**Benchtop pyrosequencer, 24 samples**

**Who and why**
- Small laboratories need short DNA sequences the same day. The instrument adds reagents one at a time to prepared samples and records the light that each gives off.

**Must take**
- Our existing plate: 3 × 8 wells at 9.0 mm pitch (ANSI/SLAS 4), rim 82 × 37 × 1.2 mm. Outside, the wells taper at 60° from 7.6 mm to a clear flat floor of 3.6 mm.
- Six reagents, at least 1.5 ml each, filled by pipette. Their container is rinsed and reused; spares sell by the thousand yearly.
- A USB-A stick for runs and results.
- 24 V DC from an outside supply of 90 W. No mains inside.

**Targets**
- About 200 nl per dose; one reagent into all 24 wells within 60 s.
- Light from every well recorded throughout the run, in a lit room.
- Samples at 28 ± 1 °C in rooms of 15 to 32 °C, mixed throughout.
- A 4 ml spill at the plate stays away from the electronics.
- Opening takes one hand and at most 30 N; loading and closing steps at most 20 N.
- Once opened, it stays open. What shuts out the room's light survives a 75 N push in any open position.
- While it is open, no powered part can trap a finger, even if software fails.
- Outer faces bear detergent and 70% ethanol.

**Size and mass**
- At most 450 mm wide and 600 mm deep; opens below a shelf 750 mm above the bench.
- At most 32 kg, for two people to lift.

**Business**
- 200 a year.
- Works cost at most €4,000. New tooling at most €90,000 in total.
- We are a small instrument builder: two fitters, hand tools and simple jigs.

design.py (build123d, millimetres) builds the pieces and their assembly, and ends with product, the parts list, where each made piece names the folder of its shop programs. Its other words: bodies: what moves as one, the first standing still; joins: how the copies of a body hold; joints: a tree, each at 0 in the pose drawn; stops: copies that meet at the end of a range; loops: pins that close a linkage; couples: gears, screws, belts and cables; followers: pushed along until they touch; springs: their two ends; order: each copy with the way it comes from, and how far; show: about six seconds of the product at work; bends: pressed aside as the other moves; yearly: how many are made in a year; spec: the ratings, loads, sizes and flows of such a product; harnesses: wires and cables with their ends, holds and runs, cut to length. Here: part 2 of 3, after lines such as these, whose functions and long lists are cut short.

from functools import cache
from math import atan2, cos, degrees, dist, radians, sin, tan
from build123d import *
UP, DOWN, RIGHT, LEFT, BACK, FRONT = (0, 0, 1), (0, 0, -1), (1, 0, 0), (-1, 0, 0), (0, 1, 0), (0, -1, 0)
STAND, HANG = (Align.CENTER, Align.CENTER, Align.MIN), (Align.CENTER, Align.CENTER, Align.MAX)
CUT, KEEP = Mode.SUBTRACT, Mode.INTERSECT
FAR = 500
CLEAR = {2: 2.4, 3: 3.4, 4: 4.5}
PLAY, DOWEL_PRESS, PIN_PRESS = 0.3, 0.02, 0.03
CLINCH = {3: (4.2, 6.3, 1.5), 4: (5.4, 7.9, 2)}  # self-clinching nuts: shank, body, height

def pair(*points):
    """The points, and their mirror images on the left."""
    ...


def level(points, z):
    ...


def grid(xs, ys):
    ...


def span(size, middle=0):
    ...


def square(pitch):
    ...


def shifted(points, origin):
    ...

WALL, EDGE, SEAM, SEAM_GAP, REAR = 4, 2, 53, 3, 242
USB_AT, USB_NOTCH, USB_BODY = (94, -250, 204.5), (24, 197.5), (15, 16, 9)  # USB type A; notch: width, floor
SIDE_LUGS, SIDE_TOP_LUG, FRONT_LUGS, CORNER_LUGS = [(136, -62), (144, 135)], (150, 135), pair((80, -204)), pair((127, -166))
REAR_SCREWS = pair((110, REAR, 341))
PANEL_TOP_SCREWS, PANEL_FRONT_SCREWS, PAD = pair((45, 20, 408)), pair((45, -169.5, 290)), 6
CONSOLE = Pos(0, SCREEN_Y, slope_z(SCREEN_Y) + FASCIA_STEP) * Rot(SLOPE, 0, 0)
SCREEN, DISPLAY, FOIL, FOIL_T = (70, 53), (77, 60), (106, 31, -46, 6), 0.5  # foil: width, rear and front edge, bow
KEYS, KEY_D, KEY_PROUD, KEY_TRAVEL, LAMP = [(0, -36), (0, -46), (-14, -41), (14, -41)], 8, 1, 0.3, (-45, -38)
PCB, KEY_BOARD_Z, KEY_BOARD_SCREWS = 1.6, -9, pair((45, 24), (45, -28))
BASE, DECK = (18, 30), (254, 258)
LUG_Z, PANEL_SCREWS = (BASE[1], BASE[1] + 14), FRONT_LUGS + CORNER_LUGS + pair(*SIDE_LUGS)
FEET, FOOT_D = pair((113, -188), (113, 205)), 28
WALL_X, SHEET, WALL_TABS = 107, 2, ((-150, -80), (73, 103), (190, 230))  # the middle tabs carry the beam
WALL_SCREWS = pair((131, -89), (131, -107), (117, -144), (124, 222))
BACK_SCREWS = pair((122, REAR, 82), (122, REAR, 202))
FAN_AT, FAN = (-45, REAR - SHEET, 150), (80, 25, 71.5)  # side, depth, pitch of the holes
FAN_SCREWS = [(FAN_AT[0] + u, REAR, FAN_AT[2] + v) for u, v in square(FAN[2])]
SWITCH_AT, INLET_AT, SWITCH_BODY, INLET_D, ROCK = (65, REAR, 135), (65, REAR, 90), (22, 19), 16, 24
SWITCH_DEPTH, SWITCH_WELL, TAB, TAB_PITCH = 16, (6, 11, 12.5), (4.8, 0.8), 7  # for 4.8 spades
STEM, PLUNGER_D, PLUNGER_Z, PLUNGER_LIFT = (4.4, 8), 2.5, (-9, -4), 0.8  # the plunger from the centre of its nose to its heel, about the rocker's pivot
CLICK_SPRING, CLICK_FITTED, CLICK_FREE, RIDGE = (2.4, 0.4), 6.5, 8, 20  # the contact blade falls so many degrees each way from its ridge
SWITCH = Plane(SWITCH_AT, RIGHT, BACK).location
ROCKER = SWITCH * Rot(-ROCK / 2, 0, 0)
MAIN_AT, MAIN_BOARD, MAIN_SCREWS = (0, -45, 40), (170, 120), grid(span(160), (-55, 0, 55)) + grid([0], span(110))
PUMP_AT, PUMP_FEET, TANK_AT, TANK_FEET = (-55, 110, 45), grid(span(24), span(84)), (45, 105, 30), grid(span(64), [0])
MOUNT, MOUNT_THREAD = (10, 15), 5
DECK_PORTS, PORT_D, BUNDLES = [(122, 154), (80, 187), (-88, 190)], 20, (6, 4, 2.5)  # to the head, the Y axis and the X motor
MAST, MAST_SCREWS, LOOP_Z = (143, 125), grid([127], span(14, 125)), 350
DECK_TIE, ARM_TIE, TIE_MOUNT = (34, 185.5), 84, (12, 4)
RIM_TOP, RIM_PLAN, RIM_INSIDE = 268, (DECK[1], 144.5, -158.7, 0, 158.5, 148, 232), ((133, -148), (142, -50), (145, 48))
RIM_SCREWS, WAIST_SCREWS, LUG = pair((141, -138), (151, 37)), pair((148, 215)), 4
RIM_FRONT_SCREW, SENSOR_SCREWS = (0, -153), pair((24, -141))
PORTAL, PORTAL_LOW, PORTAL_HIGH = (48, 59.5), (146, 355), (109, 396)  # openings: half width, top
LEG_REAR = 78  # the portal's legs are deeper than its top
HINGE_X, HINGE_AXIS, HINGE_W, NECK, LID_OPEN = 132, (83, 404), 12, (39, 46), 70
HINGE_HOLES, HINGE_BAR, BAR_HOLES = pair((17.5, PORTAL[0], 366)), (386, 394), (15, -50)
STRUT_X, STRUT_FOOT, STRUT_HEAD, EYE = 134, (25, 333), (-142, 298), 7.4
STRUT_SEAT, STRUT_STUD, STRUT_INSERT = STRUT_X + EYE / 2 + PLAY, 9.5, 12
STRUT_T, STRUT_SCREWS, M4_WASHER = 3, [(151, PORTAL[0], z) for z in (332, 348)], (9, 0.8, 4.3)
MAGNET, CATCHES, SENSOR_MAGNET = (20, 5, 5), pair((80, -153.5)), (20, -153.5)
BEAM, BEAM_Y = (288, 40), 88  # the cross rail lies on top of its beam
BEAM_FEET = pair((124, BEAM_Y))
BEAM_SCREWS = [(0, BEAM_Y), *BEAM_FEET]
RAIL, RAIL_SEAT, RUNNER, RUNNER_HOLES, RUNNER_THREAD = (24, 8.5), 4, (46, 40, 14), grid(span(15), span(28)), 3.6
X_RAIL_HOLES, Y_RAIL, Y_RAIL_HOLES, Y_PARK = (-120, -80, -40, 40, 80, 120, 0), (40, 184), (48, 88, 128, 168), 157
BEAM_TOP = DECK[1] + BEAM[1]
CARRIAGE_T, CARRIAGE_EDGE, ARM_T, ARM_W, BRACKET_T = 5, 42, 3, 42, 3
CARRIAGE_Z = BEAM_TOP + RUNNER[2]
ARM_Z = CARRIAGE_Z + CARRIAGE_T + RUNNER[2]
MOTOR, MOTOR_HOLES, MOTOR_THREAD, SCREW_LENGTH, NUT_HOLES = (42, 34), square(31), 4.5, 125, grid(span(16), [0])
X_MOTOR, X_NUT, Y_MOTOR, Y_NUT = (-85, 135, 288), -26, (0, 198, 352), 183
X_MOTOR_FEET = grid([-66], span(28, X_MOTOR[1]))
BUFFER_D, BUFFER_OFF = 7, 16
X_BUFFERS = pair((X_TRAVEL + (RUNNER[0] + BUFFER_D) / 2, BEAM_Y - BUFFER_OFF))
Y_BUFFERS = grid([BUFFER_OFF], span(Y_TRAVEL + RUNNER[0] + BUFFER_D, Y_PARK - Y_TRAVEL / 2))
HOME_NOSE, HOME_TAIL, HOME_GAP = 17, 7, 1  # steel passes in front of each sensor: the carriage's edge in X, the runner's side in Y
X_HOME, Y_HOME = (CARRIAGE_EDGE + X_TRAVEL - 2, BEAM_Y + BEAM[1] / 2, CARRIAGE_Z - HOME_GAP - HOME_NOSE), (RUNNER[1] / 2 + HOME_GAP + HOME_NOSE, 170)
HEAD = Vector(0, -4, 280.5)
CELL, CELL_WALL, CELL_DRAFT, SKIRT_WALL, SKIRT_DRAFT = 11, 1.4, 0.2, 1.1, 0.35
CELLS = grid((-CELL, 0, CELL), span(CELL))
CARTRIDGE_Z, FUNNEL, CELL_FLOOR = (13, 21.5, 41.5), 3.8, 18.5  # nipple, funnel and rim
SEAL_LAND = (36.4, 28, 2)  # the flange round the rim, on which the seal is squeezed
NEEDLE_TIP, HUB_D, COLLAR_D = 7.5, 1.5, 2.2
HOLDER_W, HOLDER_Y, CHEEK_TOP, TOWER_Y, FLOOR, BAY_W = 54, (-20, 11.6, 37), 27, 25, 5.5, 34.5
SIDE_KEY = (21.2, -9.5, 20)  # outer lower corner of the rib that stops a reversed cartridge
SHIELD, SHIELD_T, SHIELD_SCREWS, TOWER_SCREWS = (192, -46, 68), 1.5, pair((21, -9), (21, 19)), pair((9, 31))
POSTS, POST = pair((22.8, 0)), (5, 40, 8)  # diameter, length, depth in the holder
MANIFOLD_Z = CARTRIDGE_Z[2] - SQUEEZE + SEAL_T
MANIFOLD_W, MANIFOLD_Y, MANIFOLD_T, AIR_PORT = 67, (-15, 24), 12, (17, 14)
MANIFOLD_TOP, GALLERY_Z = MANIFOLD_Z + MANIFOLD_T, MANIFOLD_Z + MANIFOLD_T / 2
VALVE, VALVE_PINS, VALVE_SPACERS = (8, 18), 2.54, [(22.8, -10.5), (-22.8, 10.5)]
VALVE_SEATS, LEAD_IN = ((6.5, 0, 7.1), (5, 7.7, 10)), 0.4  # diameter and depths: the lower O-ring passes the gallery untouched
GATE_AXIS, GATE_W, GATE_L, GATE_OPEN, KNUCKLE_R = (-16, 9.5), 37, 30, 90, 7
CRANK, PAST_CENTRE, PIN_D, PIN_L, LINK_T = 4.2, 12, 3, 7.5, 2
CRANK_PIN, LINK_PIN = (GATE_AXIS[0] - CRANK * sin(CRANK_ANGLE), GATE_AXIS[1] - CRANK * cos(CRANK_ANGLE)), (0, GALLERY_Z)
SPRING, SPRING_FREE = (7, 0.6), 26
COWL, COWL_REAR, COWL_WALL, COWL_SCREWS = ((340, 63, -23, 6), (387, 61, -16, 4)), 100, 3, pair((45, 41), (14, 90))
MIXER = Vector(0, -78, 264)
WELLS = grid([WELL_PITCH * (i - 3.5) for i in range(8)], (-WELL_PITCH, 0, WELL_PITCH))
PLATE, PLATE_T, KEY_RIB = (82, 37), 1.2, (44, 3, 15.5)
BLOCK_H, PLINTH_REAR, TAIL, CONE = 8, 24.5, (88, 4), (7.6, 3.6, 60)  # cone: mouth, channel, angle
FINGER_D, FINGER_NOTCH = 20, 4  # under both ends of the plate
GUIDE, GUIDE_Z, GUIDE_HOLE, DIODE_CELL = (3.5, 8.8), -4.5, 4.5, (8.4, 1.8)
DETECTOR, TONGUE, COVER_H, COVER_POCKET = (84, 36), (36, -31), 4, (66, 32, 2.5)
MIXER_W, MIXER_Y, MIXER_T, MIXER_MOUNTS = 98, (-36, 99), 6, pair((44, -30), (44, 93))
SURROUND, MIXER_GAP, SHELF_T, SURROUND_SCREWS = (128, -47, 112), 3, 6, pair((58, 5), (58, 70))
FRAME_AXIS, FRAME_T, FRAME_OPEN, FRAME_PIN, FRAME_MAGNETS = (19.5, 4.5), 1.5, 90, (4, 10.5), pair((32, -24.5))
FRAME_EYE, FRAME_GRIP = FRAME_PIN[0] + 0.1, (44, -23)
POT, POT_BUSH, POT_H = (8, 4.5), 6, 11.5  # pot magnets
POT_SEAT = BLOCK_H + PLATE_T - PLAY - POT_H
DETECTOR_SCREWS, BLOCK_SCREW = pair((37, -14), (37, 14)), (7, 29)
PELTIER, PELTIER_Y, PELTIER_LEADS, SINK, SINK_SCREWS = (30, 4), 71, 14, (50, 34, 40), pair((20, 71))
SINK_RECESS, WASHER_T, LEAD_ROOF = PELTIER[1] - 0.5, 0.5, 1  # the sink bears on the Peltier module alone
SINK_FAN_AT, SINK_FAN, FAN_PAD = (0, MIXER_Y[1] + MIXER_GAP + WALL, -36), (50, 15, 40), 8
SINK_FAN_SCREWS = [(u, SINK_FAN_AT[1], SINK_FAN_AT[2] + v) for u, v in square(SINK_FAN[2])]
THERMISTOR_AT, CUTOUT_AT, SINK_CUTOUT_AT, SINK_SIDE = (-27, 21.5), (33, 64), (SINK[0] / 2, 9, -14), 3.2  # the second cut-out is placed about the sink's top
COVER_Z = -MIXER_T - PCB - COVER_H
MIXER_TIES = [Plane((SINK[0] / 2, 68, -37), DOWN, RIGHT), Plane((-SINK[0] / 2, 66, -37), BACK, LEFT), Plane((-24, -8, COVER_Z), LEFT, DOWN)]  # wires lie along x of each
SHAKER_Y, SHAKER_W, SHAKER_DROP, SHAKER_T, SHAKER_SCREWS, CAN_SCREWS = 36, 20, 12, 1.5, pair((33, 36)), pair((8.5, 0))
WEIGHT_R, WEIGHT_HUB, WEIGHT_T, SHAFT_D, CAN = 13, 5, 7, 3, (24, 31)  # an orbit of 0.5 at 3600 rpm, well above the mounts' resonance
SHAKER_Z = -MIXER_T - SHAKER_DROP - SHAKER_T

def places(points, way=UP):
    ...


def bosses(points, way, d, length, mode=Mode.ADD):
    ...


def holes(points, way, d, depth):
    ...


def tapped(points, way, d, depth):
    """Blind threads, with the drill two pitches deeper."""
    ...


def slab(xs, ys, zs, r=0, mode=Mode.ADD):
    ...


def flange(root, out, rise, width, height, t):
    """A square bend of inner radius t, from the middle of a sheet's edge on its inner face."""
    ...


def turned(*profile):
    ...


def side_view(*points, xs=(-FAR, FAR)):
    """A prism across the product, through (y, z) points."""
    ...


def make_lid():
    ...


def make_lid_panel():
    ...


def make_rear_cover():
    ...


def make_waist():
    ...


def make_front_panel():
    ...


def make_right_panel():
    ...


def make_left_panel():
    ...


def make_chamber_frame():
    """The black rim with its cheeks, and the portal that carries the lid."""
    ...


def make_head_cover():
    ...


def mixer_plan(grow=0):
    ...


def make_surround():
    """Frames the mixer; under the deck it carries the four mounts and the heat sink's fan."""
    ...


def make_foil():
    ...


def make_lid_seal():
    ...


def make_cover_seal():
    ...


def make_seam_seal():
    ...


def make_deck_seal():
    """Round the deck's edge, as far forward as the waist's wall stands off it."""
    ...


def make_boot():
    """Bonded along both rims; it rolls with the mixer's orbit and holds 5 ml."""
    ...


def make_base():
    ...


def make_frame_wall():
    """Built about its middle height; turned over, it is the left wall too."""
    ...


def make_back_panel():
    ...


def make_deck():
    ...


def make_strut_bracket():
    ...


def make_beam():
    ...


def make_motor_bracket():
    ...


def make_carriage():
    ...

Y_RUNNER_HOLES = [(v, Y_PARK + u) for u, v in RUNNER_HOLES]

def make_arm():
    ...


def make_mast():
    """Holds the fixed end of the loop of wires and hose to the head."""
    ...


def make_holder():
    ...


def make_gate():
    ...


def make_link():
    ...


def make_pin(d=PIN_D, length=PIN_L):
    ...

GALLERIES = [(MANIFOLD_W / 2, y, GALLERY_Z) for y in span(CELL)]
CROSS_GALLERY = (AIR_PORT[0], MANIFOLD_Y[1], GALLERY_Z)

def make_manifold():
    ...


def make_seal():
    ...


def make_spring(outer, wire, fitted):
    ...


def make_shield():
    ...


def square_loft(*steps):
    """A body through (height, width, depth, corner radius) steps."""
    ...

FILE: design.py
def cell_rooms():
    """Enzyme, substrate and four nucleotides."""
    (_, funnel, rim), room = CARTRIDGE_Z, CELL - CELL_WALL
    with BuildPart() as rooms:
        with Locations(*CELLS):
            add(square_loft((CELL_FLOOR, 2.2, 2.2, 0.8), (funnel + 0.5, room - 2 * CELL_DRAFT, room - 2 * CELL_DRAFT, 0.8), (rim, room, room, 0.8)))
    return rooms.part


def needle_body():
    """The cartridge is moulded round the hub, whose collar holds it both ways."""
    hub = CARTRIDGE_Z[0]
    with BuildPart() as body:
        turned((0, NEEDLE_TIP), (0.1, NEEDLE_TIP), (0.25, NEEDLE_TIP + 0.5), (0.25, hub), (HUB_D / 2, hub), (HUB_D / 2, CELL_FLOOR), (0, CELL_FLOOR))
        bosses([(0, 0, hub + 2)], UP, COLLAR_D, 1)
    return body.part


def make_cartridge():
    """It stands on a skirt that reaches past the needles."""
    nipple, funnel, rim = CARTRIDGE_Z
    out = CELL + CELL_WALL - 2 * CELL_DRAFT
    tip, ceiling = out - 2 * FUNNEL, funnel - 0.3

    def step(z, inset):
        return z, 3 * CELL + CELL_WALL - 2 * inset, 2 * CELL + CELL_WALL - 2 * inset, 1

    with BuildPart() as cartridge:
        add(square_loft(step(FLOOR, SKIRT_DRAFT + 0.3), step(FLOOR + 0.3, SKIRT_DRAFT), step(rim, 0)))
        add(square_loft(step(FLOOR, SKIRT_DRAFT + SKIRT_WALL), step(ceiling, SKIRT_DRAFT + SKIRT_WALL + CELL_DRAFT)), mode=CUT)
        with Locations(*CELLS):
            add(square_loft((funnel - FUNNEL, tip, tip, 1), (ceiling, out - 0.6, out - 0.6, 1)))
        with Locations(*level(CELLS, nipple)):
            Cone(1.8, 2, funnel - FUNNEL - nipple, align=STAND)
        for z, draft in ((rim, 0), (funnel + 2, CELL_DRAFT)):  # the fin that fingers pull and the gate pushes
            with BuildSketch(Plane.XY.offset(z)), Locations((0, -CELL)):
                Rectangle(CELL_WALL - 2 * draft, -HOLDER_Y[0] - PLAY - CELL - draft, align=(Align.CENTER, Align.MAX))
        loft()
        for z, draft in ((rim, 0), (SIDE_KEY[2], CELL_DRAFT)):
            with BuildSketch(Plane.XY.offset(z)), Locations((1.5 * CELL, SIDE_KEY[1])):
                Rectangle(SIDE_KEY[0] - 1.5 * CELL - draft, CELL_WALL - 2 * draft, align=(Align.MIN, Align.CENTER))
        loft()
        slab(span(SEAL_LAND[0]), span(SEAL_LAND[1]), (rim - SEAL_LAND[2], rim), 2)
        add(cell_rooms(), mode=CUT)
        with Locations(*CELLS):
            add(needle_body(), mode=CUT)
    return cartridge.part


# Mixer
def make_block():
    mouth, channel, angle = CONE
    with BuildPart() as block:
        slab(span(PLATE[0]), (-PLATE[1] / 2, TAIL[0]), (0, BLOCK_H), 2)
        slab(span(FAR), (PLINTH_REAR, FAR), (TAIL[1], BLOCK_H), mode=CUT)
        holes(pair(((PLATE[0] + FINGER_D) / 2 - FINGER_NOTCH, 0, 0)), UP, FINGER_D, BLOCK_H)
        with Locations(*level(WELLS, BLOCK_H)):
            CounterSinkHole(channel / 2, mouth / 2, BLOCK_H, angle)
        slab(span(KEY_RIB[0]), span(KEY_RIB[1], KEY_RIB[2]), (BLOCK_H - 2.5, BLOCK_H), 1.4, CUT)
        holes(level(SINK_SCREWS + [BLOCK_SCREW], 0), UP, CLEAR[3], TAIL[1])
        holes(level([CUTOUT_AT] + SHAKER_SCREWS, 0), UP, 3, TAIL[1])
        tapped(level([THERMISTOR_AT] + DETECTOR_SCREWS, 0), UP, 3, 5.2)
        for side, way in ((1, LEFT), (-1, RIGHT)):
            holes([(side * PLATE[0] / 2, *FRAME_AXIS)], way, FRAME_PIN[0], 6.5)
    return block.part


def make_mixer_plate():
    """Black PET: it insulates the block, and its 24 cells screen the detectors from each other."""
    seat = PELTIER[0] + 0.4
    with BuildPart() as plate:
        extrude(mixer_plan(), -MIXER_T)
        with BuildSketch(Pos(0, PELTIER_Y)):
            Rectangle(seat, seat)
            with GridLocations(seat - 2, seat - 2, 2, 2):
                Circle(2.5)
        extrude(amount=-MIXER_T, mode=CUT)
        with BuildSketch(Pos(0, PELTIER_Y, -LEAD_ROOF)), Locations(*pair((PELTIER_LEADS / 2, seat / 2))):
            SlotOverall(18, 5, rotation=90)
        extrude(amount=-MIXER_T, mode=CUT)
        slab(span(SINK[0] + 4), span(SINK[1] + 4, PELTIER_Y), (-MIXER_T, -SINK_RECESS), 3, CUT)
        holes(level(WELLS, 0), DOWN, GUIDE_HOLE, MIXER_T)
        holes(level(WELLS, -MIXER_T), UP, *DIODE_CELL)
        holes([(*THERMISTOR_AT, 0)], DOWN, 7, MIXER_T)
        holes([(*CUTOUT_AT, 0)], DOWN, 9, MIXER_T)
        holes(level(MIXER_MOUNTS, 0), DOWN, CLEAR[4], MIXER_T)
        holes(level(DETECTOR_SCREWS + SINK_SCREWS + SHAKER_SCREWS + FRAME_MAGNETS, 0), DOWN, CLEAR[3], MIXER_T)
        holes([(*BLOCK_SCREW, 0)], DOWN, 4, MIXER_T)
        holes(level(FRAME_MAGNETS, 0), DOWN, POT_BUSH + 0.2, -POT_SEAT)
    return plate.part


@cache
def make_light_guide():
    with BuildPart() as guide:
        Cylinder(GUIDE[0] / 2, GUIDE[1], align=STAND)
    return guide.part


def make_detector_cover():
    """Grounded with the block, it shuts the converters off from light and from the motor's field."""
    with BuildPart() as cover:
        slab(span(DETECTOR[0]), span(DETECTOR[1]), (0, COVER_H), 2)
        slab(span(COVER_POCKET[0]), span(COVER_POCKET[1]), (COVER_H - COVER_POCKET[2], COVER_H), 3.2, CUT)
        holes(level(DETECTOR_SCREWS, 0), UP, CLEAR[3], COVER_H)
    return cover.part


def make_plate_frame():
    t, (y, z), under = FRAME_T, FRAME_AXIS, BLOCK_H + PLATE_T
    x, front, rear = PLATE[0] / 2 + PLAY, FRAME_MAGNETS[0][1] - POT[0] / 2, y - 6
    heel = y + (z + (under - t - z) * cos(radians(FRAME_OPEN))) / sin(radians(FRAME_OPEN))  # meets the mixer plate when open
    with BuildPart() as frame:
        slab(span(2 * (x + t)), (front, rear), (under, under + t))
        fillet(frame.edges().filter_by(Axis.Z).group_by(Axis.Y)[0], 6)
        slab(span(FRAME_GRIP[0]), (-FAR, FRAME_GRIP[1]), (under, under + t), 4, CUT)
        slab(span(75), (-14.5, FAR), (under, under + t), 2, CUT)
        for side in (1, -1):
            flange((side * (x + t), rear - 8, under), (side, 0, 0), DOWN, 16, under - 1, t)
            add(side_view((rear, 1), (y + 2, 1), (heel, z), (heel, under - t), (rear, under - t), xs=span(t, side * (x + 2.5 * t))))
        holes([(-FAR, y, z)], RIGHT, FRAME_EYE, 2 * FAR)
    return frame.part


def sink_section():
    """A base, two thick sides and eight fins; the two screws' holes come out between them."""
    (w, _, h), base, fin, pitch = SINK, 5, 1.4, 5
    fins = [(-w / 2, SINK_SIDE - w / 2), *(span(fin, pitch * (n - 3.5)) for n in range(8)), (w / 2 - SINK_SIDE, w / 2)]
    return [(w / 2, 0), (-w / 2, 0), *[p for a, b in fins for p in ((a, -base), (a, -h), (b, -h), (b, -base))][1:-1]]


def make_heat_sink():
    with BuildPart() as sink:
        with BuildSketch(Plane.XZ):
            Polygon(*sink_section(), align=None)
        extrude(amount=SINK[1] / 2, both=True)
        holes([(x, 0, 0) for x, _ in SINK_SCREWS], DOWN, 3, 5)
        holes([SINK_CUTOUT_AT], LEFT, 3, SINK_SIDE)
    return sink.part


def make_shaker_bracket():
    t, x, top = SHAKER_T, WEIGHT_R + 4, -MIXER_T
    with BuildPart() as bracket:
        slab(span(2 * x), span(SHAKER_W), (SHAKER_Z, SHAKER_Z + t))
        for side in (1, -1):
            flange((side * x, 0, SHAKER_Z + t), (side, 0, 0), UP, SHAKER_W, SHAKER_DROP - 2 * t, t)
            flange((side * (x + 2 * t), 0, top - 2 * t), UP, (side, 0, 0), SHAKER_W, 18, t)
        holes([(0, 0, SHAKER_Z)], UP, 10.5, t)
        holes(level(CAN_SCREWS, SHAKER_Z), UP, CLEAR[2], t)
        holes([(x, 0, top) for x, _ in SHAKER_SCREWS], DOWN, CLEAR[3], t)
    return bracket.part


def make_weight():
    with BuildPart() as weight:
        with BuildSketch():
            Circle(WEIGHT_R)
            Rectangle(2 * WEIGHT_R, WEIGHT_R, align=(Align.CENTER, Align.MIN), mode=KEEP)
            Polygon((-WEIGHT_R, 0), (-WEIGHT_HUB, -WEIGHT_HUB), (WEIGHT_HUB, -WEIGHT_HUB), (WEIGHT_R, 0), align=None)
        extrude(amount=WEIGHT_T)
        Hole(SHAFT_D / 2)
        holes([(0, -WEIGHT_HUB, WEIGHT_T / 2)], BACK, 3, WEIGHT_HUB - 0.5)
    return weight.part


# Circuit boards, bare
def bare_board(xs, ys, screws):
    slab(xs, ys, (0, PCB), 2)
    holes(level(screws, 0), UP, 3.2, PCB)


def make_main_board():
    with BuildPart() as board:
        bare_board(span(MAIN_BOARD[0]), span(MAIN_BOARD[1]), MAIN_SCREWS)
    return board.part


def make_detector_board():
    with BuildPart() as board:
        bare_board(span(DETECTOR[0]), span(DETECTOR[1]), DETECTOR_SCREWS)
        slab(span(TONGUE[0]), (TONGUE[1], 0), (0, PCB))
        fillet(board.edges().filter_by(Axis.Z).filter_by_position(Axis.X, *span(TONGUE[0] + 1)), 2)
    return board.part


def make_valve_board():
    with BuildPart() as board:
        bare_board(span(55), (-14.5, 36), VALVE_SPACERS)
        holes([(x + u, y, 0) for x, y in CELLS for u in span(VALVE_PINS)], UP, 1, PCB)
    return board.part


def make_key_board():
    with BuildPart() as board:
        with BuildSketch():
            Polygon((50, 31), (-50, 31), (-50, -43), (-20, -51), (20, -51), (50, -43), align=None)
        extrude(amount=PCB)
        holes(level(KEY_BOARD_SCREWS, 0), UP, 3.2, PCB)
    return board.part


# Standard parts
@cache
def make_screw(d, length, head, high, crown):
    with BuildPart() as screw:
        turned((0, high), (head / 2 - crown, high), (head / 2, high - min(crown, 0.8 * high)), (head / 2, 0), (d / 2, 0), (d / 2, -length), (0, -length))
        with BuildSketch(Plane.XY.offset(high)):
            RegularPolygon(0.36 * d, 6)
        extrude(amount=-high / 2, mode=CUT)
    return screw.part


def cap(d, length):
    return make_screw(d, length, {2: 3.8, 3: 5.5, 4: 7}[d], d, 0.25)


def button(d, length):
    return make_screw(d, length, 1.9 * d, 0.55 * d, 0.45 * d)


def flanged(d, length):
    return make_screw(d, length, 2.3 * d, 0.55 * d, 0.45 * d)


def tapping(d, length):
    return make_screw(d, length, 1.88 * d, 0.83 * d, 0.3 * d)


@cache
def make_countersunk_screw():
    with BuildPart() as screw:
        turned((0, 0), (3.36, 0), (1.5, -1.86), (1.5, -8), (0, -8))
    return screw.part


@cache
def make_round(d, length, bore=0, align=STAND):
    """Dowels, set screws, bushes and the like."""
    with BuildPart() as piece:
        Cylinder(d / 2, length, align=align)
        if bore:
            Hole(bore / 2)
    return piece.part


@cache
def make_spacer(length, stud=5):
    with BuildPart() as spacer:
        with BuildSketch():
            RegularPolygon(2.75, 6, major_radius=False)
        extrude(amount=length)
        bosses([(0, 0, 0)], DOWN, 3, stud)
        holes([(0, 0, length)], DOWN, 3, 7)
    return spacer.part


@cache
def make_clinch_nut(d):
    shank, body, high = CLINCH[d]
    with BuildPart() as nut:
        turned((d / 2, -0.9), (shank / 2, -0.9), (shank / 2, 0), (body / 2, 0), (body / 2, high), (d / 2, high))
    return nut.part


@cache
def make_lock_nut(d):
    flats, hexagon, high = {4: (7, 3.2, 5), 5: (8, 4.7, 6.2)}[d]
    with BuildPart() as nut:
        with BuildSketch():
            RegularPolygon(flats / 2, 6, major_radius=False)
        extrude(amount=hexagon)
        Cylinder(0.45 * flats, high, align=STAND)
        Hole(d / 2)
    return nut.part


# Bought units
@cache
def make_foot():
    r = FOOT_D / 2
    with BuildPart() as foot:
        turned((0, 0), (r - 1, 0), (r, 2), (r, 6), (r - 2, 9), (8, 11), (8, 13), (r - 1, 13), (r - 1, BASE[0]), (4, BASE[0]), (4, BASE[1] - 1), (0, BASE[1] - 1))
    return foot.part


@cache
def make_mount():
    with BuildPart() as mount:
        Cylinder(MOUNT[0] / 2, MOUNT[1], align=STAND)
        holes([(0, 0, 0)], UP, 4, MOUNT_THREAD)
        holes([(0, 0, MOUNT[1])], DOWN, 4, MOUNT_THREAD)
    return mount.part


def make_pump():
    with BuildPart() as pump:
        slab(span(36), span(96), (0, 4), 4)
        slab(span(32), (-36, -4), (4, 48), 3)
        bosses([(0, -4, 19)], BACK, 28, 40)
        bosses([(16, -20, 41)], RIGHT, 3, 8)
        holes([(-16, -20, 41)], RIGHT, 5, 6)
        holes(level(PUMP_FEET, 0), UP, CLEAR[4], 4)
    return pump.part


def make_tank():
    with BuildPart() as tank:
        bosses([(0, -55, 26)], BACK, 48, 110)
        fillet(tank.edges().filter_by(GeomType.CIRCLE), 8)
        slab(span(76), span(16), (0, 3))
        bosses(level(grid([0], span(80)), 49), UP, 3, 9)
        holes([(0, 55, 26)], FRONT, 5, 6)
        holes([(0, -55, 26)], BACK, 5, 6)
        holes(level(TANK_FEET, 0), UP, CLEAR[3], 3)
    return tank.part


def make_probe(d, length, thread, stud):
    """Sensors, buffers and the filter, which screw in by a stud."""
    with BuildPart() as probe:
        Cylinder(d / 2, length, align=STAND)
        Cylinder(thread / 2, stud, align=HANG)
    return probe.part


def make_fan(side, t, pitch):
    with BuildPart() as fan:
        slab(span(side), span(side), (0, t), 4)
        holes([(0, 0, 0)], UP, side - 4, t)
        bosses([(0, 0, 0)], UP, 0.4 * side, t - 2)
        with PolarLocations(side / 3, 4, 45):
            Box(side / 3, 3, 2.5, align=STAND)
        with Locations((0, 0, t / 2)), PolarLocations(0.31 * side, 7):
            Box(side / 4, side / 5, 1.2, rotation=(40, 0, 0))
        holes(level(square(pitch), 0), UP, 4.3, t)
    return fan.part


def saddle(inset):
    """What lies under the contact blade's top, on whose flank the plunger's nose rests."""
    tip, fall = radians(ROCK / 2), radians(RIDGE)
    apex = (PLUNGER_Z[0] * cos(tip + fall) - PLUNGER_D / 2 - inset) / cos(fall)
    leg, end = inset - (TAB_PITCH + TAB[1]) / 2, 2
    with BuildPart() as body:
        add(side_view((leg, -SWITCH_DEPTH), (end, -SWITCH_DEPTH), *((y, apex - abs(y) * tan(fall)) for y in (end, 0, leg)), xs=span(TAB[0])))
        fillet([e for e in body.edges().filter_by(Axis.X) if e.center().Y < 1 and e.center().Z > -SWITCH_WELL[2]], 1.5 * TAB[1] - inset)
    return body.part


def make_contact_blade():
    with BuildPart() as blade:
        add(saddle(0))
        add(saddle(TAB[1]), mode=CUT)
    return blade.part


def make_switch_contact():
    with BuildPart() as contact:
        slab(span(TAB[0]), span(TAB[1], TAB_PITCH / 2), (-SWITCH_DEPTH, PLUNGER_Z[0] + 0.8))
    return contact.part


def make_plunger():
    """Its nose snaps over the blade's ridge, and then bridges blade and contact."""
    nose, heel = PLUNGER_Z
    with BuildPart() as plunger:
        bosses([(0, 0, nose)], UP, PLUNGER_D, heel - nose)
        with Locations((0, 0, nose)):
            Sphere(PLUNGER_D / 2)
    return plunger.part


def make_switch_body():
    w, h = SWITCH_BODY
    with BuildPart() as body:
        slab(span(w + 2), span(h + 2), (0, 2), 1)
        slab(span(w - 0.1), span(h - 0.1), (-SWITCH_DEPTH, 0))
        slab(span(w - 4), span(h - 2), (-3, 2), mode=CUT)
        holes([(-w / 2 + 0.5, 0, 0)], RIGHT, 2.1, w - 1)
        add(side_view((-h / 2 - 0.5, -SHEET), (h / 2 + 0.5, -SHEET), (h / 2 - 0.5, -8), (0.5 - h / 2, -8), xs=span(10)) - make_brick(w, h - 2, 3).moved(Pos(0, 0, -3)))
        slab(span(SWITCH_WELL[0]), span(SWITCH_WELL[1]), (-SWITCH_WELL[2], 0), mode=CUT)
        add(saddle(0))
        add([make_contact_blade(), make_switch_contact()], mode=CUT)
    return body.part


def make_rocker():
    """Drawn level; tipped to either end, its underside lies on the body's floor."""
    w, h = SWITCH_BODY
    drop = 3 / cos(radians(ROCK / 2))
    with BuildPart() as rocker:
        edge = drop - (h / 2 - 2.5) * tan(radians(ROCK / 2))
        add(side_view((0.6, 0.6 * tan(radians(ROCK / 2)) - drop), (h / 2 - 2.5, -edge), (h / 2 - 2.5, 5), (0, 4), (2.5 - h / 2, 5), (2.5 - h / 2, -edge), (-0.6, 0.6 * tan(radians(ROCK / 2)) - drop), xs=span(w - 4.4)))
        bosses([(-w / 2 + 0.7, 0, 0)], RIGHT, 2, w - 1.4)
        bosses([(0, 0, 0)], DOWN, *STEM)
        holes([(0, 0, PLUNGER_Z[1] + CLICK_FITTED)], DOWN, PLUNGER_D + 0.1, SWITCH_DEPTH)
    return rocker.part


def make_inlet():
    with BuildPart() as inlet:
        turned((0, -12), (5, -12), (5, 2), (10, 2), (10, 0), (INLET_D / 2, 0), (INLET_D / 2, -16), (0, -16))
        bosses(level(grid(span(4.2), span(4.2)), -12), UP, 1.5, 9)
    return inlet.part


@cache
def make_rail(ends, at):
    w, h = RAIL
    with BuildPart() as rail:
        slab(ends, span(w), (0, h))
        for y in span(w):
            slab(ends, span(2, y), (5, 7), mode=CUT)
        holes(level(grid(at, [0]), 0), UP, CLEAR[4], h)
        holes(level(grid(at, [0]), RAIL_SEAT), UP, 8, h)
    return rail.part


@cache
def make_runner():
    length, w, h = RUNNER
    with BuildPart() as runner:
        slab(span(length), span(w), (3.5, h))
        slab(span(length), span(RAIL[0] + 0.06), (0, RAIL[1] + 0.03), mode=CUT)
        for y in span(RAIL[0] + 0.06):
            slab(span(length), span(2, y), (5.03, 6.97))
        holes(level(RUNNER_HOLES, h), DOWN, 3, RUNNER_THREAD)
    return runner.part


@cache
def make_motor():
    with BuildPart() as motor:
        slab(span(MOTOR[0]), span(MOTOR[0]), (-MOTOR[1], 0))
        chamfer(motor.edges().filter_by(Axis.Z), 3.5)
        bosses([(0, 0, 0)], UP, 22, 2)
        holes([(0, 0, 2)], DOWN, 8.06, 30)
        holes(level(MOTOR_HOLES, 0), DOWN, 3, MOTOR_THREAD)
    return motor.part


@cache
def make_nut():
    with BuildPart() as nut:
        turned((4, 0), (11, 0), (11, 3.5), (5.1, 3.5), (5.1, 15), (4, 15))
        holes(level(NUT_HOLES + [(v, u) for u, v in NUT_HOLES], 0), UP, 3.5, 3.5)
    return nut.part


@cache
def make_home_sensor():
    with BuildPart() as sensor:
        slab((-HOME_TAIL, HOME_NOSE), span(8), (0, 7))
        Hole(CLEAR[3] / 2)
    return sensor.part


def make_lid_sensor():
    with BuildPart() as sensor:
        slab(span(58), span(10), (-8, 0), 2)
        holes([(x, 0, 0) for x, _ in SENSOR_SCREWS], DOWN, 4, 8)
    return sensor.part


@cache
def make_valve():
    (d, h), ((stub, _, _), (nose, _, deep)) = VALVE, VALVE_SEATS
    with BuildPart() as valve:
        turned((0, h), (d / 2, h), (d / 2, 0), (stub / 2, 0), (stub / 2, -4), (2, -4), (2, 1.5 - deep), (nose / 2, 1.5 - deep), (nose / 2, -deep), (0, -deep))
        bosses(level(grid(span(VALVE_PINS), [0]), h), UP, 0.8, 3)
    return valve.part


def make_elbow():
    with BuildPart() as elbow:
        turned((0, 11), (4, 11), (4, 0), (2.5, 0), (2.5, -3.5), (0, -3.5))
        bosses([(0, 0, 7.5)], BACK, 3, 11)
        holes([(0, 0, -3.5)], UP, 1.8, 12)
        holes([(0, 0, 7.5)], BACK, 1.8, 11)
    return elbow.part


@cache
def make_needle():
    with BuildPart() as needle:
        add(needle_body())
        holes([(0, 0, NEEDLE_TIP)], UP, 0.1, CELL_FLOOR)
        holes([(0, 0, CELL_FLOOR)], DOWN, 1, 4.5)
    return needle.part


def make_plate():
    mouth, channel, angle = CONE
    deep = (mouth - channel) / 2 / tan(radians(angle / 2))
    with BuildPart() as plate:
        slab(span(PLATE[0]), span(PLATE[1]), (0, PLATE_T), 2)
        slab(span(KEY_RIB[0] - 4), span(1.2, KEY_RIB[2]), (-2, 0))
        with Locations(*WELLS):
            Cone(channel / 2, mouth / 2, deep, align=HANG)
        with Locations(*level(WELLS, PLATE_T)):
            Cone(channel / 2 - 0.2, mouth / 2 + 0.3, deep + PLATE_T - 0.3, align=HANG, mode=CUT)
    return plate.part


def make_peltier():
    side, t = PELTIER
    with BuildPart() as peltier:
        slab(span(side), span(side), (-t, 0))
        for x in span(PELTIER_LEADS):
            slab(span(1.6, x), (side / 2, side / 2 + 6), (-2.8, -1.2))
            slab(span(1.6, x), (side / 2 + 4.4, side / 2 + 6), (-8, -1.2))
    return peltier.part


def make_can_motor():
    with BuildPart() as motor:
        turned((SHAFT_D / 2 + 0.02, -10), (SHAFT_D / 2 + 0.02, 1.5), (5, 1.5), (5, 0), (CAN[0] / 2, 0), (CAN[0] / 2, -CAN[1]), (0, -CAN[1]), (0, -10))
        holes(level(CAN_SCREWS, 0), DOWN, 2, 3.5)
    return motor.part


def make_can_shaft():
    with BuildPart() as shaft:
        bosses([(0, 0, -9.9)], UP, SHAFT_D, 21.5)
        slab(span(SHAFT_D), (-SHAFT_D, 0.5 - SHAFT_D / 2), (3, 12), mode=CUT)
    return shaft.part


@cache
def make_pot_magnet():
    with BuildPart() as pot:
        bosses([(0, 0, 0)], UP, POT_BUSH, POT_H)
        bosses([(0, 0, POT_H)], DOWN, *POT)
        holes([(0, 0, 0)], UP, 3, 6)
    return pot.part


@cache
def make_hinge_cup():
    (y, z), face, w = HINGE_AXIS, PORTAL[0], HINGE_W + 0.4
    with BuildPart() as cup:
        with BuildSketch(Plane.XZ.offset(-face)):
            with Locations((0, 366)):
                RectangleRounded(46, 16, 2)
            with Locations((0, 381)):
                Circle(17)
        extrude(amount=2)
        add(side_view((face, 364), (face + 12, 364), (y + 5, z - 5), (y + 5, z + 5), (y - 8, z + 5), (face + 14, 397), (face, 397), xs=span(w + 6)))
        slab(span(w), (0, face), (366, 395.5), mode=CUT)
        slab(span(w), (face, FAR), (0, FAR), mode=CUT)
        bosses([(-w / 2, y, z)], RIGHT, 4, w)
        holes(HINGE_HOLES, FRONT, 4, 2)
    return cup.part


@cache
def make_hinge_arm():
    """A swan neck that reaches under the portal's top to its pin."""
    (inner, outer), (y, z) = NECK, HINGE_AXIS
    with BuildPart() as arm:
        with BuildSketch(Plane.YZ):
            with Locations(HINGE_AXIS):
                Circle(outer)
                Circle(inner, mode=CUT)
            with Locations((y + 3.5, HINGE_BAR[1])):
                Rectangle(60, 60, align=Align.MAX, mode=KEEP)
            with Locations((y, z)):
                Rectangle(7, inner + 2, align=(Align.CENTER, Align.MAX))
                Circle(4.5)
                Circle(2.03, mode=CUT)
            with Locations((y - inner - 1, HINGE_BAR[0])):
                Rectangle(y - inner - BAR_HOLES[1] + 9, HINGE_BAR[1] - HINGE_BAR[0], align=(Align.MAX, Align.MIN))
        extrude(amount=HINGE_W / 2, both=True)
        holes(level(grid([0], BAR_HOLES), HINGE_BAR[0]), UP, 4, 8)
    return arm.part


def swung(point, about, angle):
    """Where a (y, z) point goes when its piece opens by so many degrees."""
    y, z, a = point[0] - about[0], point[1] - about[1], radians(angle)
    return about[0] + y * cos(a) + z * sin(a), about[1] - y * sin(a) + z * cos(a)


STRUT_SHUT = dist(STRUT_FOOT, STRUT_HEAD)
STROKE = dist(STRUT_FOOT, swung(STRUT_HEAD, HINGE_AXIS, LID_OPEN)) - STRUT_SHUT
STRUT_WAY = Vector(0, STRUT_HEAD[0] - STRUT_FOOT[0], STRUT_HEAD[1] - STRUT_FOOT[1]).normalized()


def strut_eye(z):
    bosses([(-EYE / 2, 0, z)], RIGHT, 11, EYE)
    holes([(-EYE / 2, 0, z)], RIGHT, 6.1, EYE)


def make_strut_rod():
    with BuildPart() as rod:
        bosses([(0, 0, 4)], UP, 4, 16 + STROKE)
        bosses([(0, 0, 20 + STROKE)], UP, 9.9, 6)
        strut_eye(0)
    return rod.part


def make_strut_tube():
    end = STRUT_SHUT - 10
    with BuildPart() as tube:
        turned((2.03, 14), (6, 14), (6, end), (3, end), (3, end + 6), (0, end + 6), (0, end - 3), (5, end - 3), (5, 20), (2.03, 20))
        strut_eye(STRUT_SHUT)
    return tube.part


@cache
def make_shoulder_screw(shoulder=EYE + 2 * PLAY):
    with BuildPart() as screw:
        turned((0, shoulder + 4.5), (5, shoulder + 4.5), (5, shoulder), (3, shoulder), (3, 0), (2.5, 0), (2.5, -STRUT_STUD), (0, -STRUT_STUD))
    return screw.part


@cache
def make_brick(w, d, h):
    """Block magnets and display."""
    with BuildPart() as brick:
        Box(w, d, h, align=STAND)
    return brick.part


def make_usb_socket():
    w, d, h = USB_BODY
    with BuildPart() as socket:
        slab(span(w), (0, d), span(h))
        slab(span(w + 1.5), (-1, 0), span(h + 1.5))
        slab(span(12.5), (-1, 11), span(5.1), mode=CUT)  # USB type A
        slab(span(11.1), (0.5, 11), (0.1, 1.9))
    return socket.part


@cache
def make_key_body():
    with BuildPart() as body:
        slab(span(6), span(6), (0, 3.5))
        holes([(0, 0, 3.5)], DOWN, 3.56, 1)
        holes([(0, 0, 1.7 - KEY_TRAVEL)], UP, 4.6, 0.8 + KEY_TRAVEL)
    return body.part


@cache
def make_key():
    top = KEY_PROUD - KEY_BOARD_Z
    with BuildPart() as key:
        turned((0, 1.7), (2.2, 1.7), (2.2, 2.5), (1.75, 2.5), (1.75, 6), (KEY_D / 2, 6), (KEY_D / 2, top - 0.3), (3, top), (0, top))
    return key.part


def make_grommet(bore):
    r, t = PORT_D / 2, DECK[1] - DECK[0]
    with BuildPart() as grommet:
        turned((bore / 2, -2), (r, -2), (r + 0.7, 0), (r, 0), (r, t), (r + 2, t), (r + 2, t + 2), (bore / 2, t + 2))
    return grommet.part


@cache
def make_tie_mount():
    side, high = TIE_MOUNT
    with BuildPart() as mount:
        slab(span(side), span(side), (0, 1.2), 1)
        slab(span(9), span(4), (0, high))
        slab(span(5), span(4), (1.2, high - 1), mode=CUT)
    return mount.part


TIE_MOUNTS = [Pos(*DECK_TIE, DECK[1]), *(Pos(MIXER) * plane.location for plane in MIXER_TIES)]


def at(piece, points, way=UP, frame=Location()):
    return [frame * place * piece for place in places(points, way)]


def sides(piece, x, y, z, frame):
    """A copy at each side, pointing outward."""
    return at(piece, [(x, y, z)], RIGHT, frame) + at(piece, [(-x, y, z)], LEFT, frame)


if __name__ == "__main__":
    head, mixer = Pos(HEAD), Pos(MIXER)
    flipped = Rot(0, 180, 0)
    wall_z, carriage_top, arm_top = (BASE[1] + DECK[0]) / 2, CARRIAGE_Z + CARRIAGE_T, ARM_Z + ARM_T
    x_motor, y_motor = Plane(X_MOTOR, BACK, RIGHT).location, Plane(Y_MOTOR, RIGHT, FRONT).location
    x_nut, y_nut = Plane((X_NUT, *X_MOTOR[1:]), BACK, RIGHT).location, Plane((0, Y_NUT, Y_MOTOR[2]), RIGHT, FRONT).location

    y_rail = Pos(0, 0, carriage_top) * Rot(0, 0, 90)
    lead_screw = Pos(0, 0, -27.9) * make_round(8, SCREW_LENGTH + 27.9)
    shaker = mixer * Pos(0, SHAKER_Y, SHAKER_Z)
    link_way = (0, LINK_PIN[0] - CRANK_PIN[0], LINK_PIN[1] - CRANK_PIN[1])
    link_x = MANIFOLD_W / 2 + PLAY
    strut = Plane((STRUT_X, *STRUT_FOOT), RIGHT, STRUT_WAY).location
    plug = make_round(4, 4, align=HANG)
    keys = level(KEYS, KEY_BOARD_Z)
    assembly = Compound(children=[
        make_base(),  # Base plate-1
        *at(make_foot(), level(FEET, 0)),  # Foot
        *[Pos(0, 0, wall_z) * turn * make_frame_wall() for turn in (Rot(), flipped)],  # Frame wall
        *at(make_clinch_nut(3), level(WALL_SCREWS, BASE[1] + SHEET)),  # Base nut
        *at(make_clinch_nut(3), level(WALL_SCREWS, DECK[0] - SHEET), DOWN),  # Deck nut
        *at(make_clinch_nut(4), [(x, y - 2 * SHEET, z) for x, y, z in BACK_SCREWS], FRONT),  # Back nut
        *at(cap(3, 16), level(WALL_SCREWS, BASE[0]), DOWN),  # Wall screw
        *at(cap(4, 12), level(BEAM_FEET, BASE[1] + SHEET)),  # Wall foot screw
        *at(make_spacer(MAIN_AT[2] - BASE[1]), level(shifted(MAIN_SCREWS, MAIN_AT), BASE[1])),  # Board spacer
        Pos(MAIN_AT) * make_main_board(),  # Main board-1
        *at(button(3, 6), level(MAIN_SCREWS, PCB), UP, Pos(MAIN_AT)),  # Board screw
        *at(make_mount(), level(shifted(PUMP_FEET, PUMP_AT), BASE[1])),  # Pump mount
        *at(cap(4, 16), level(shifted(PUMP_FEET, PUMP_AT), BASE[0]), DOWN),  # Pump mount screw
        Pos(PUMP_AT) * make_pump(),  # Air pump-1
        *at(button(4, 8), level(PUMP_FEET, 4), UP, Pos(PUMP_AT)),  # Pump screw
        *at(make_probe(14, 16, 5, 5), [(-16, -20, 41)], LEFT, Pos(PUMP_AT)),  # Air filter
        Pos(TANK_AT) * make_tank(),  # Air reservoir-1
        *at(cap(3, 10), level(TANK_FEET, 3), UP, Pos(TANK_AT)),  # Reservoir screw
        *at(make_probe(14, 24, 5, 5), [(0, 55, 26)], BACK, Pos(TANK_AT)),  # Pressure sensor
        *at(make_probe(8, 8, 5, 5), [(0, -55, 26)], FRONT, Pos(TANK_AT)),  # Air bleed
        make_deck(),  # Deck-1
        *at(button(3, 8), level(WALL_SCREWS, DECK[1])),  # Deck screw
        make_deck_seal(),  # Deck seal-1
        Pos(*DECK_PORTS[0], DECK[0]) * make_grommet(BUNDLES[0]),  # Grommet-1
        Pos(*DECK_PORTS[1], DECK[0]) * make_grommet(BUNDLES[1]),  # Y grommet-1
        Pos(*DECK_PORTS[2], DECK[0]) * make_grommet(BUNDLES[2]),  # X grommet-1
        *[place * make_tie_mount() for place in TIE_MOUNTS],  # Tie mount
        Pos(0, SENSOR_SCREWS[0][1], DECK[0]) * make_lid_sensor(),  # Lid sensor-1
        *at(button(4, 12), level(SENSOR_SCREWS, DECK[1])),  # Lid sensor screw
        mixer * make_surround(),  # Surround-1
        *at(tapping(3.5, 13), level(shifted(SURROUND_SCREWS, MIXER), DECK[0]), DOWN),  # Surround screw
        mixer * Plane(SINK_FAN_AT, RIGHT, BACK).location * make_fan(*SINK_FAN),  # Sink fan-1
        *at(tapping(3.5, 22), [(x, y + SINK_FAN[1], z) for x, y, z in SINK_FAN_SCREWS], BACK, mixer),  # Sink fan screw
        *at(make_mount(), level(MIXER_MOUNTS, -MIXER_T - MOUNT[1]), UP, mixer),  # Mixer mount
        *at(button(4, 10), level(MIXER_MOUNTS, -MIXER_T - MOUNT[1] - SHELF_T), DOWN, mixer),  # Mount screw
        *at(button(4, 10), level(MIXER_MOUNTS, 0), UP, mixer),  # Mixer screw
        mixer * make_mixer_plate(),  # Mixer plate-1
        mixer * make_boot(),  # Mixer boot-1
        *at(make_round(4, 4, 3, HANG), [(*BLOCK_SCREW, 0)], UP, mixer),  # Block insert
        mixer * make_block(),  # Heating block-1
        *at(make_light_guide(), level(WELLS, GUIDE_Z), UP, mixer),  # Light guide
        *at(button(3, 8), [(*BLOCK_SCREW, TAIL[1])], UP, mixer),  # Block screw
        mixer * Pos(0, PELTIER_Y, 0) * make_peltier(),  # Peltier module-1
        mixer * Pos(0, PELTIER_Y, -PELTIER[1]) * make_heat_sink(),  # Heat sink-1
        *at(make_round(7, WASHER_T, 3.2), level(SINK_SCREWS, TAIL[1]), UP, mixer),  # Sink washer
        *at(button(3, 12), level(SINK_SCREWS, TAIL[1] + WASHER_T), UP, mixer),  # Sink screw
        *at(make_probe(6, 10, 3, 4), [(*THERMISTOR_AT, 0)], DOWN, mixer),  # Thermistor
        *at(make_probe(8, 14, 3, 4), [(*CUTOUT_AT, 0)], DOWN, mixer),  # Thermal cut-out
        *at(make_probe(8, 14, 3, 4), [SINK_CUTOUT_AT], RIGHT, mixer * Pos(0, PELTIER_Y, -PELTIER[1])),  # Sink cut-out
        mixer * Pos(0, 0, -MIXER_T - PCB) * make_detector_board(),  # Detector board-1
        mixer * Pos(0, 0, COVER_Z) * make_detector_cover(),  # Detector cover-1
        *at(cap(3, 16), level(DETECTOR_SCREWS, COVER_Z), DOWN, mixer),  # Detector screw
        mixer * Pos(0, SHAKER_Y, 0) * make_shaker_bracket(),  # Shaker bracket-1
        *at(cap(3, 12), level(SHAKER_SCREWS, -MIXER_T - SHAKER_T), DOWN, mixer),  # Shaker screw
        shaker * make_can_motor(),  # Mixer motor-1
        shaker * make_can_shaft(),  # Mixer motor shaft-1
        *at(cap(2, 4), level(CAN_SCREWS, SHAKER_T), UP, shaker),  # Mixer motor screw
        shaker * Pos(0, 0, 4.5) * make_weight(),  # Unbalance weight-1
        *at(make_round(3, 4, align=HANG), [(0, -WEIGHT_HUB, 4.5 + WEIGHT_T / 2)], FRONT, shaker),  # Set screw
        *at(make_pot_magnet(), level(FRAME_MAGNETS, POT_SEAT), UP, mixer),  # Frame magnet
        *at(button(3, 8), level(FRAME_MAGNETS, -MIXER_T), DOWN, mixer),  # Magnet screw
        mixer * Pos(0, 0, BLOCK_H) * make_plate(),  # Well plate-1
        mixer * make_plate_frame(),  # Plate frame-1
        *sides(make_round(7, 3, 4.3), PLATE[0] / 2, *FRAME_AXIS, mixer),  # Frame bush
        *sides(make_pin(*FRAME_PIN), PLATE[0] / 2 + 5, *FRAME_AXIS, mixer),  # Frame pin
        make_beam(),  # Beam-1
        *at(cap(4, 12), [(*BEAM_SCREWS[0], DECK[0]), *level(BEAM_FEET, DECK[0] - SHEET)], DOWN),  # Beam screw
        Pos(0, BEAM_Y, BEAM_TOP) * make_rail(span(BEAM[0]), X_RAIL_HOLES),  # X rail-1
        Pos(0, BEAM_Y, BEAM_TOP) * make_runner(),  # X runner-1
        *at(cap(4, 10), level(grid(X_RAIL_HOLES, [BEAM_Y]), BEAM_TOP + RAIL_SEAT)),  # X rail screw
        *at(make_probe(BUFFER_D, 9, 3, 4), level(X_BUFFERS, BEAM_TOP) + level(Y_BUFFERS, carriage_top)),  # Buffer
        *[place * make_home_sensor() for place in (Plane(X_HOME, UP, BACK).location, Pos(*Y_HOME, carriage_top) * Rot(0, 0, 180))],  # Home sensor
        *at(button(3, 12), [Vector(X_HOME) + (0, 7, 0)], BACK) + at(button(3, 12), [(*Y_HOME, carriage_top + 7)]),  # Home sensor screw
        make_mast(),  # Cable mast-1
        *at(button(4, 6), level(MAST_SCREWS, DECK[1] + SHEET)),  # Mast screw
        make_motor_bracket(),  # Motor bracket-1
        *at(button(4, 8), level(X_MOTOR_FEET, DECK[1] + BRACKET_T)),  # Bracket screw
        *[place * make_motor() for place in (x_motor, y_motor)],  # Stepper motor
        *[place * lead_screw for place in (x_motor, y_motor)],  # Lead screw
        *at(flanged(3, 6), level(MOTOR_HOLES, BRACKET_T), UP, x_motor),  # X motor screw
        *at(flanged(3, 8), level(MOTOR_HOLES, CARRIAGE_T), UP, y_motor),  # Y motor screw
        *[place * make_nut() for place in (x_nut, y_nut)],  # Lead nut
        *[screw for place in (x_nut, y_nut) for screw in at(cap(3, 8), level(NUT_HOLES, 3.5), UP, place)],  # Nut screw
        make_carriage(),  # Carriage-1
        *at(make_countersunk_screw(), level(shifted(RUNNER_HOLES, (0, BEAM_Y)), carriage_top)),  # Carriage screw
        y_rail * make_rail(Y_RAIL, Y_RAIL_HOLES),  # Y rail-1
        y_rail * Pos(Y_PARK, 0, 0) * make_runner(),  # Y runner-1
        *at(cap(4, 8), level(grid(Y_RAIL_HOLES, [0]), RAIL_SEAT), UP, y_rail),  # Y rail screw
        make_arm(),  # Arm-1
        *at(cap(3, 6), level(Y_RUNNER_HOLES, arm_top)),  # Arm screw
        head * make_holder(),  # Cartridge holder-1
        *at(cap(3, 10), level(shifted(TOWER_SCREWS, HEAD), arm_top)),  # Holder screw
        head * make_shield(),  # Shield-1
        *at(button(3, 6), level(SHIELD_SCREWS, -SHIELD_T), DOWN, head),  # Shield screw
        *at(make_round(*POST[:2]), level(POSTS, CHEEK_TOP - POST[2]), UP, head),  # Guide post
        *at(make_spring(*SPRING, MANIFOLD_Z - CHEEK_TOP), level(POSTS, CHEEK_TOP), UP, head),  # Lift spring
        head * make_manifold(),  # Manifold-1
        head * make_seal(),  # Seal-1
        *[copy for p in GALLERIES for copy in sides(plug, *p, head)] + at(plug, [CROSS_GALLERY], BACK, head),  # Gallery plug
        head * Pos(*AIR_PORT, MANIFOLD_TOP) * make_elbow(),  # Air elbow-1
        *at(make_valve(), level(CELLS, MANIFOLD_TOP), UP, head),  # Solenoid valve
        *at(make_spacer(VALVE[1]), level(VALVE_SPACERS, MANIFOLD_TOP), UP, head),  # Valve board spacer
        head * Pos(0, 0, MANIFOLD_TOP + VALVE[1]) * make_valve_board(),  # Valve board-1
        *at(button(3, 6), level(VALVE_SPACERS, MANIFOLD_TOP + VALVE[1] + PCB), UP, head),  # Valve board screw
        head * make_gate(),  # Gate-1
        *sides(make_round(PIN_D, 12), MANIFOLD_W / 2 - 12, *GATE_AXIS, head),  # Gate pivot
        *[head * Plane((x, *CRANK_PIN), link_way, RIGHT).location * make_link() for x in (link_x, -link_x - LINK_T)],  # Link
        *[pin for p in (CRANK_PIN, LINK_PIN) for pin in sides(make_pin(), link_x + LINK_T + 0.2, *p, head)],  # Link pin
        head * make_cartridge(),  # Cartridge-1
        *at(make_needle(), level(CELLS, 0), UP, head),  # Needle
        *at(make_spacer(COWL[1][0] - COWL_WALL - arm_top), level(COWL_SCREWS, arm_top)),  # Cover spacer
        make_head_cover(),  # Head cover-1
        *at(button(3, 8), level(COWL_SCREWS, COWL[1][0])),  # Head cover screw
        make_front_panel(),  # Front panel-1
        make_right_panel(),  # Right panel-1
        make_left_panel(),  # Left panel-1
        *at(tapping(3.5, 22), level(PANEL_SCREWS, BASE[0]), DOWN),  # Panel screw
        *at(tapping(3.5, 13), level(pair(SIDE_TOP_LUG), DECK[1])),  # Panel top screw
        make_back_panel(),  # Back panel-1
        *at(button(4, 6), BACK_SCREWS, BACK),  # Back screw
        Plane(FAN_AT, RIGHT, FRONT).location * make_fan(*FAN),  # Fan-1
        *at(button(4, 35), FAN_SCREWS, BACK),  # Fan screw
        *at(make_lock_nut(4), [(x, FAN_AT[1] - FAN[1], z) for x, _, z in FAN_SCREWS], FRONT),  # Fan nut
        SWITCH * make_switch_body(),  # Power switch-1
        SWITCH * make_contact_blade(),  # Contact blade-1
        SWITCH * make_switch_contact(),  # Switch contact-1
        ROCKER * make_rocker(),  # Rocker-1
        ROCKER * make_plunger(),  # Rocker plunger-1
        ROCKER * Pos(0, 0, PLUNGER_Z[1]) * make_spring(*CLICK_SPRING, CLICK_FITTED),  # Rocker spring-1
        *at(make_inlet(), [INLET_AT], BACK),  # Power inlet
        *at(make_round(21, 3, INLET_D), [(INLET_AT[0], REAR - SHEET, INLET_AT[2])], FRONT),  # Inlet nut
        make_waist(),  # Waist-1
        *at(button(4, 8), level(WAIST_SCREWS, DECK[1] + LUG)),  # Waist screw
        CONSOLE * Pos(0, 0, KEY_BOARD_Z - PCB) * make_key_board(),  # Key board-1
        *at(tapping(2.9, 8), level(KEY_BOARD_SCREWS, KEY_BOARD_Z - PCB), DOWN, CONSOLE),  # Key board screw
        CONSOLE * Pos(0, 0, KEY_BOARD_Z) * make_brick(*DISPLAY, -KEY_BOARD_Z - FOIL_T),  # Display-1
        *at(make_key_body(), keys, UP, CONSOLE),  # Key switch
        *at(make_key(), keys, UP, CONSOLE),  # Key
        *at(make_round(3, 7), [(*LAMP, 0)], DOWN, CONSOLE),  # Light pipe
        CONSOLE * make_foil(),  # Keypad foil-1
        Pos(USB_AT) * make_usb_socket(),  # USB socket-1
        make_chamber_frame(),  # Chamber frame-1
        *at(button(4, 14), level(RIM_SCREWS + [RIM_FRONT_SCREW], RIM_TOP)),  # Rim screw
        *at(make_brick(*MAGNET), level(CATCHES, RIM_TOP - 1.5 - MAGNET[2])),  # Rim magnet
        *[Pos(x, 0, 0) * make_hinge_cup() for x in span(2 * HINGE_X)],  # Hinge cup
        *[Pos(x, 0, 0) * make_hinge_arm() for x in span(2 * HINGE_X)],  # Hinge arm
        *at(tapping(3.5, 9.5), [(x + u, y - 2, z) for x in span(2 * HINGE_X) for u, y, z in HINGE_HOLES], FRONT),  # Cup screw
        make_strut_bracket(),  # Strut bracket-1
        *at(button(4, 40), [(x, y - STRUT_T, z) for x, y, z in STRUT_SCREWS], FRONT),  # Strut bracket screw
        *at(make_round(*M4_WASHER), [(x, LEG_REAR, z) for x, _, z in STRUT_SCREWS], BACK),  # Strut bracket washer
        *at(make_lock_nut(4), [(x, LEG_REAR + M4_WASHER[1], z) for x, _, z in STRUT_SCREWS], BACK),  # Strut bracket nut
        make_rear_cover(),  # Rear cover-1
        make_cover_seal(),  # Cover seal-1
        make_seam_seal(),  # Seam seal-1
        *at(tapping(3.5, 13), REAR_SCREWS, BACK),  # Rear cover screw
        make_lid(),  # Lid-1
        make_lid_seal(),  # Lid seal-1
        make_lid_panel(),  # Lid panel-1
        *at(tapping(3.5, 13), [(x, y, z - PAD) for x, y, z in PANEL_TOP_SCREWS], DOWN) + at(tapping(3.5, 13), [(x, y + PAD, z) for x, y, z in PANEL_FRONT_SCREWS], BACK),  # Lid panel screw
        *at(make_brick(*MAGNET), level(CATCHES + [SENSOR_MAGNET], RIM_TOP)),  # Lid magnet
        *at(tapping(3.5, 16), level(grid(span(2 * HINGE_X), BAR_HOLES), HINGE_BAR[0]), DOWN),  # Lid screw
        *at(make_round(6, STRUT_INSERT, 5, HANG), [(STRUT_SEAT, *STRUT_HEAD)], LEFT),  # Strut insert
        strut * make_strut_rod(),  # Gas spring rod-1
        strut * make_strut_tube(),  # Gas spring tube-1
        *at(make_shoulder_screw(), [(STRUT_SEAT, *STRUT_FOOT), (STRUT_SEAT, *STRUT_HEAD)], LEFT),  # Strut screw
        *at(make_lock_nut(5), [(STRUT_SEAT + STRUT_T, *STRUT_FOOT)], RIGHT),  # Strut nut
    ])


def copies(name, last=1, first=1):
    return [f"{name}-{n}" for n in range(first, last + 1)]
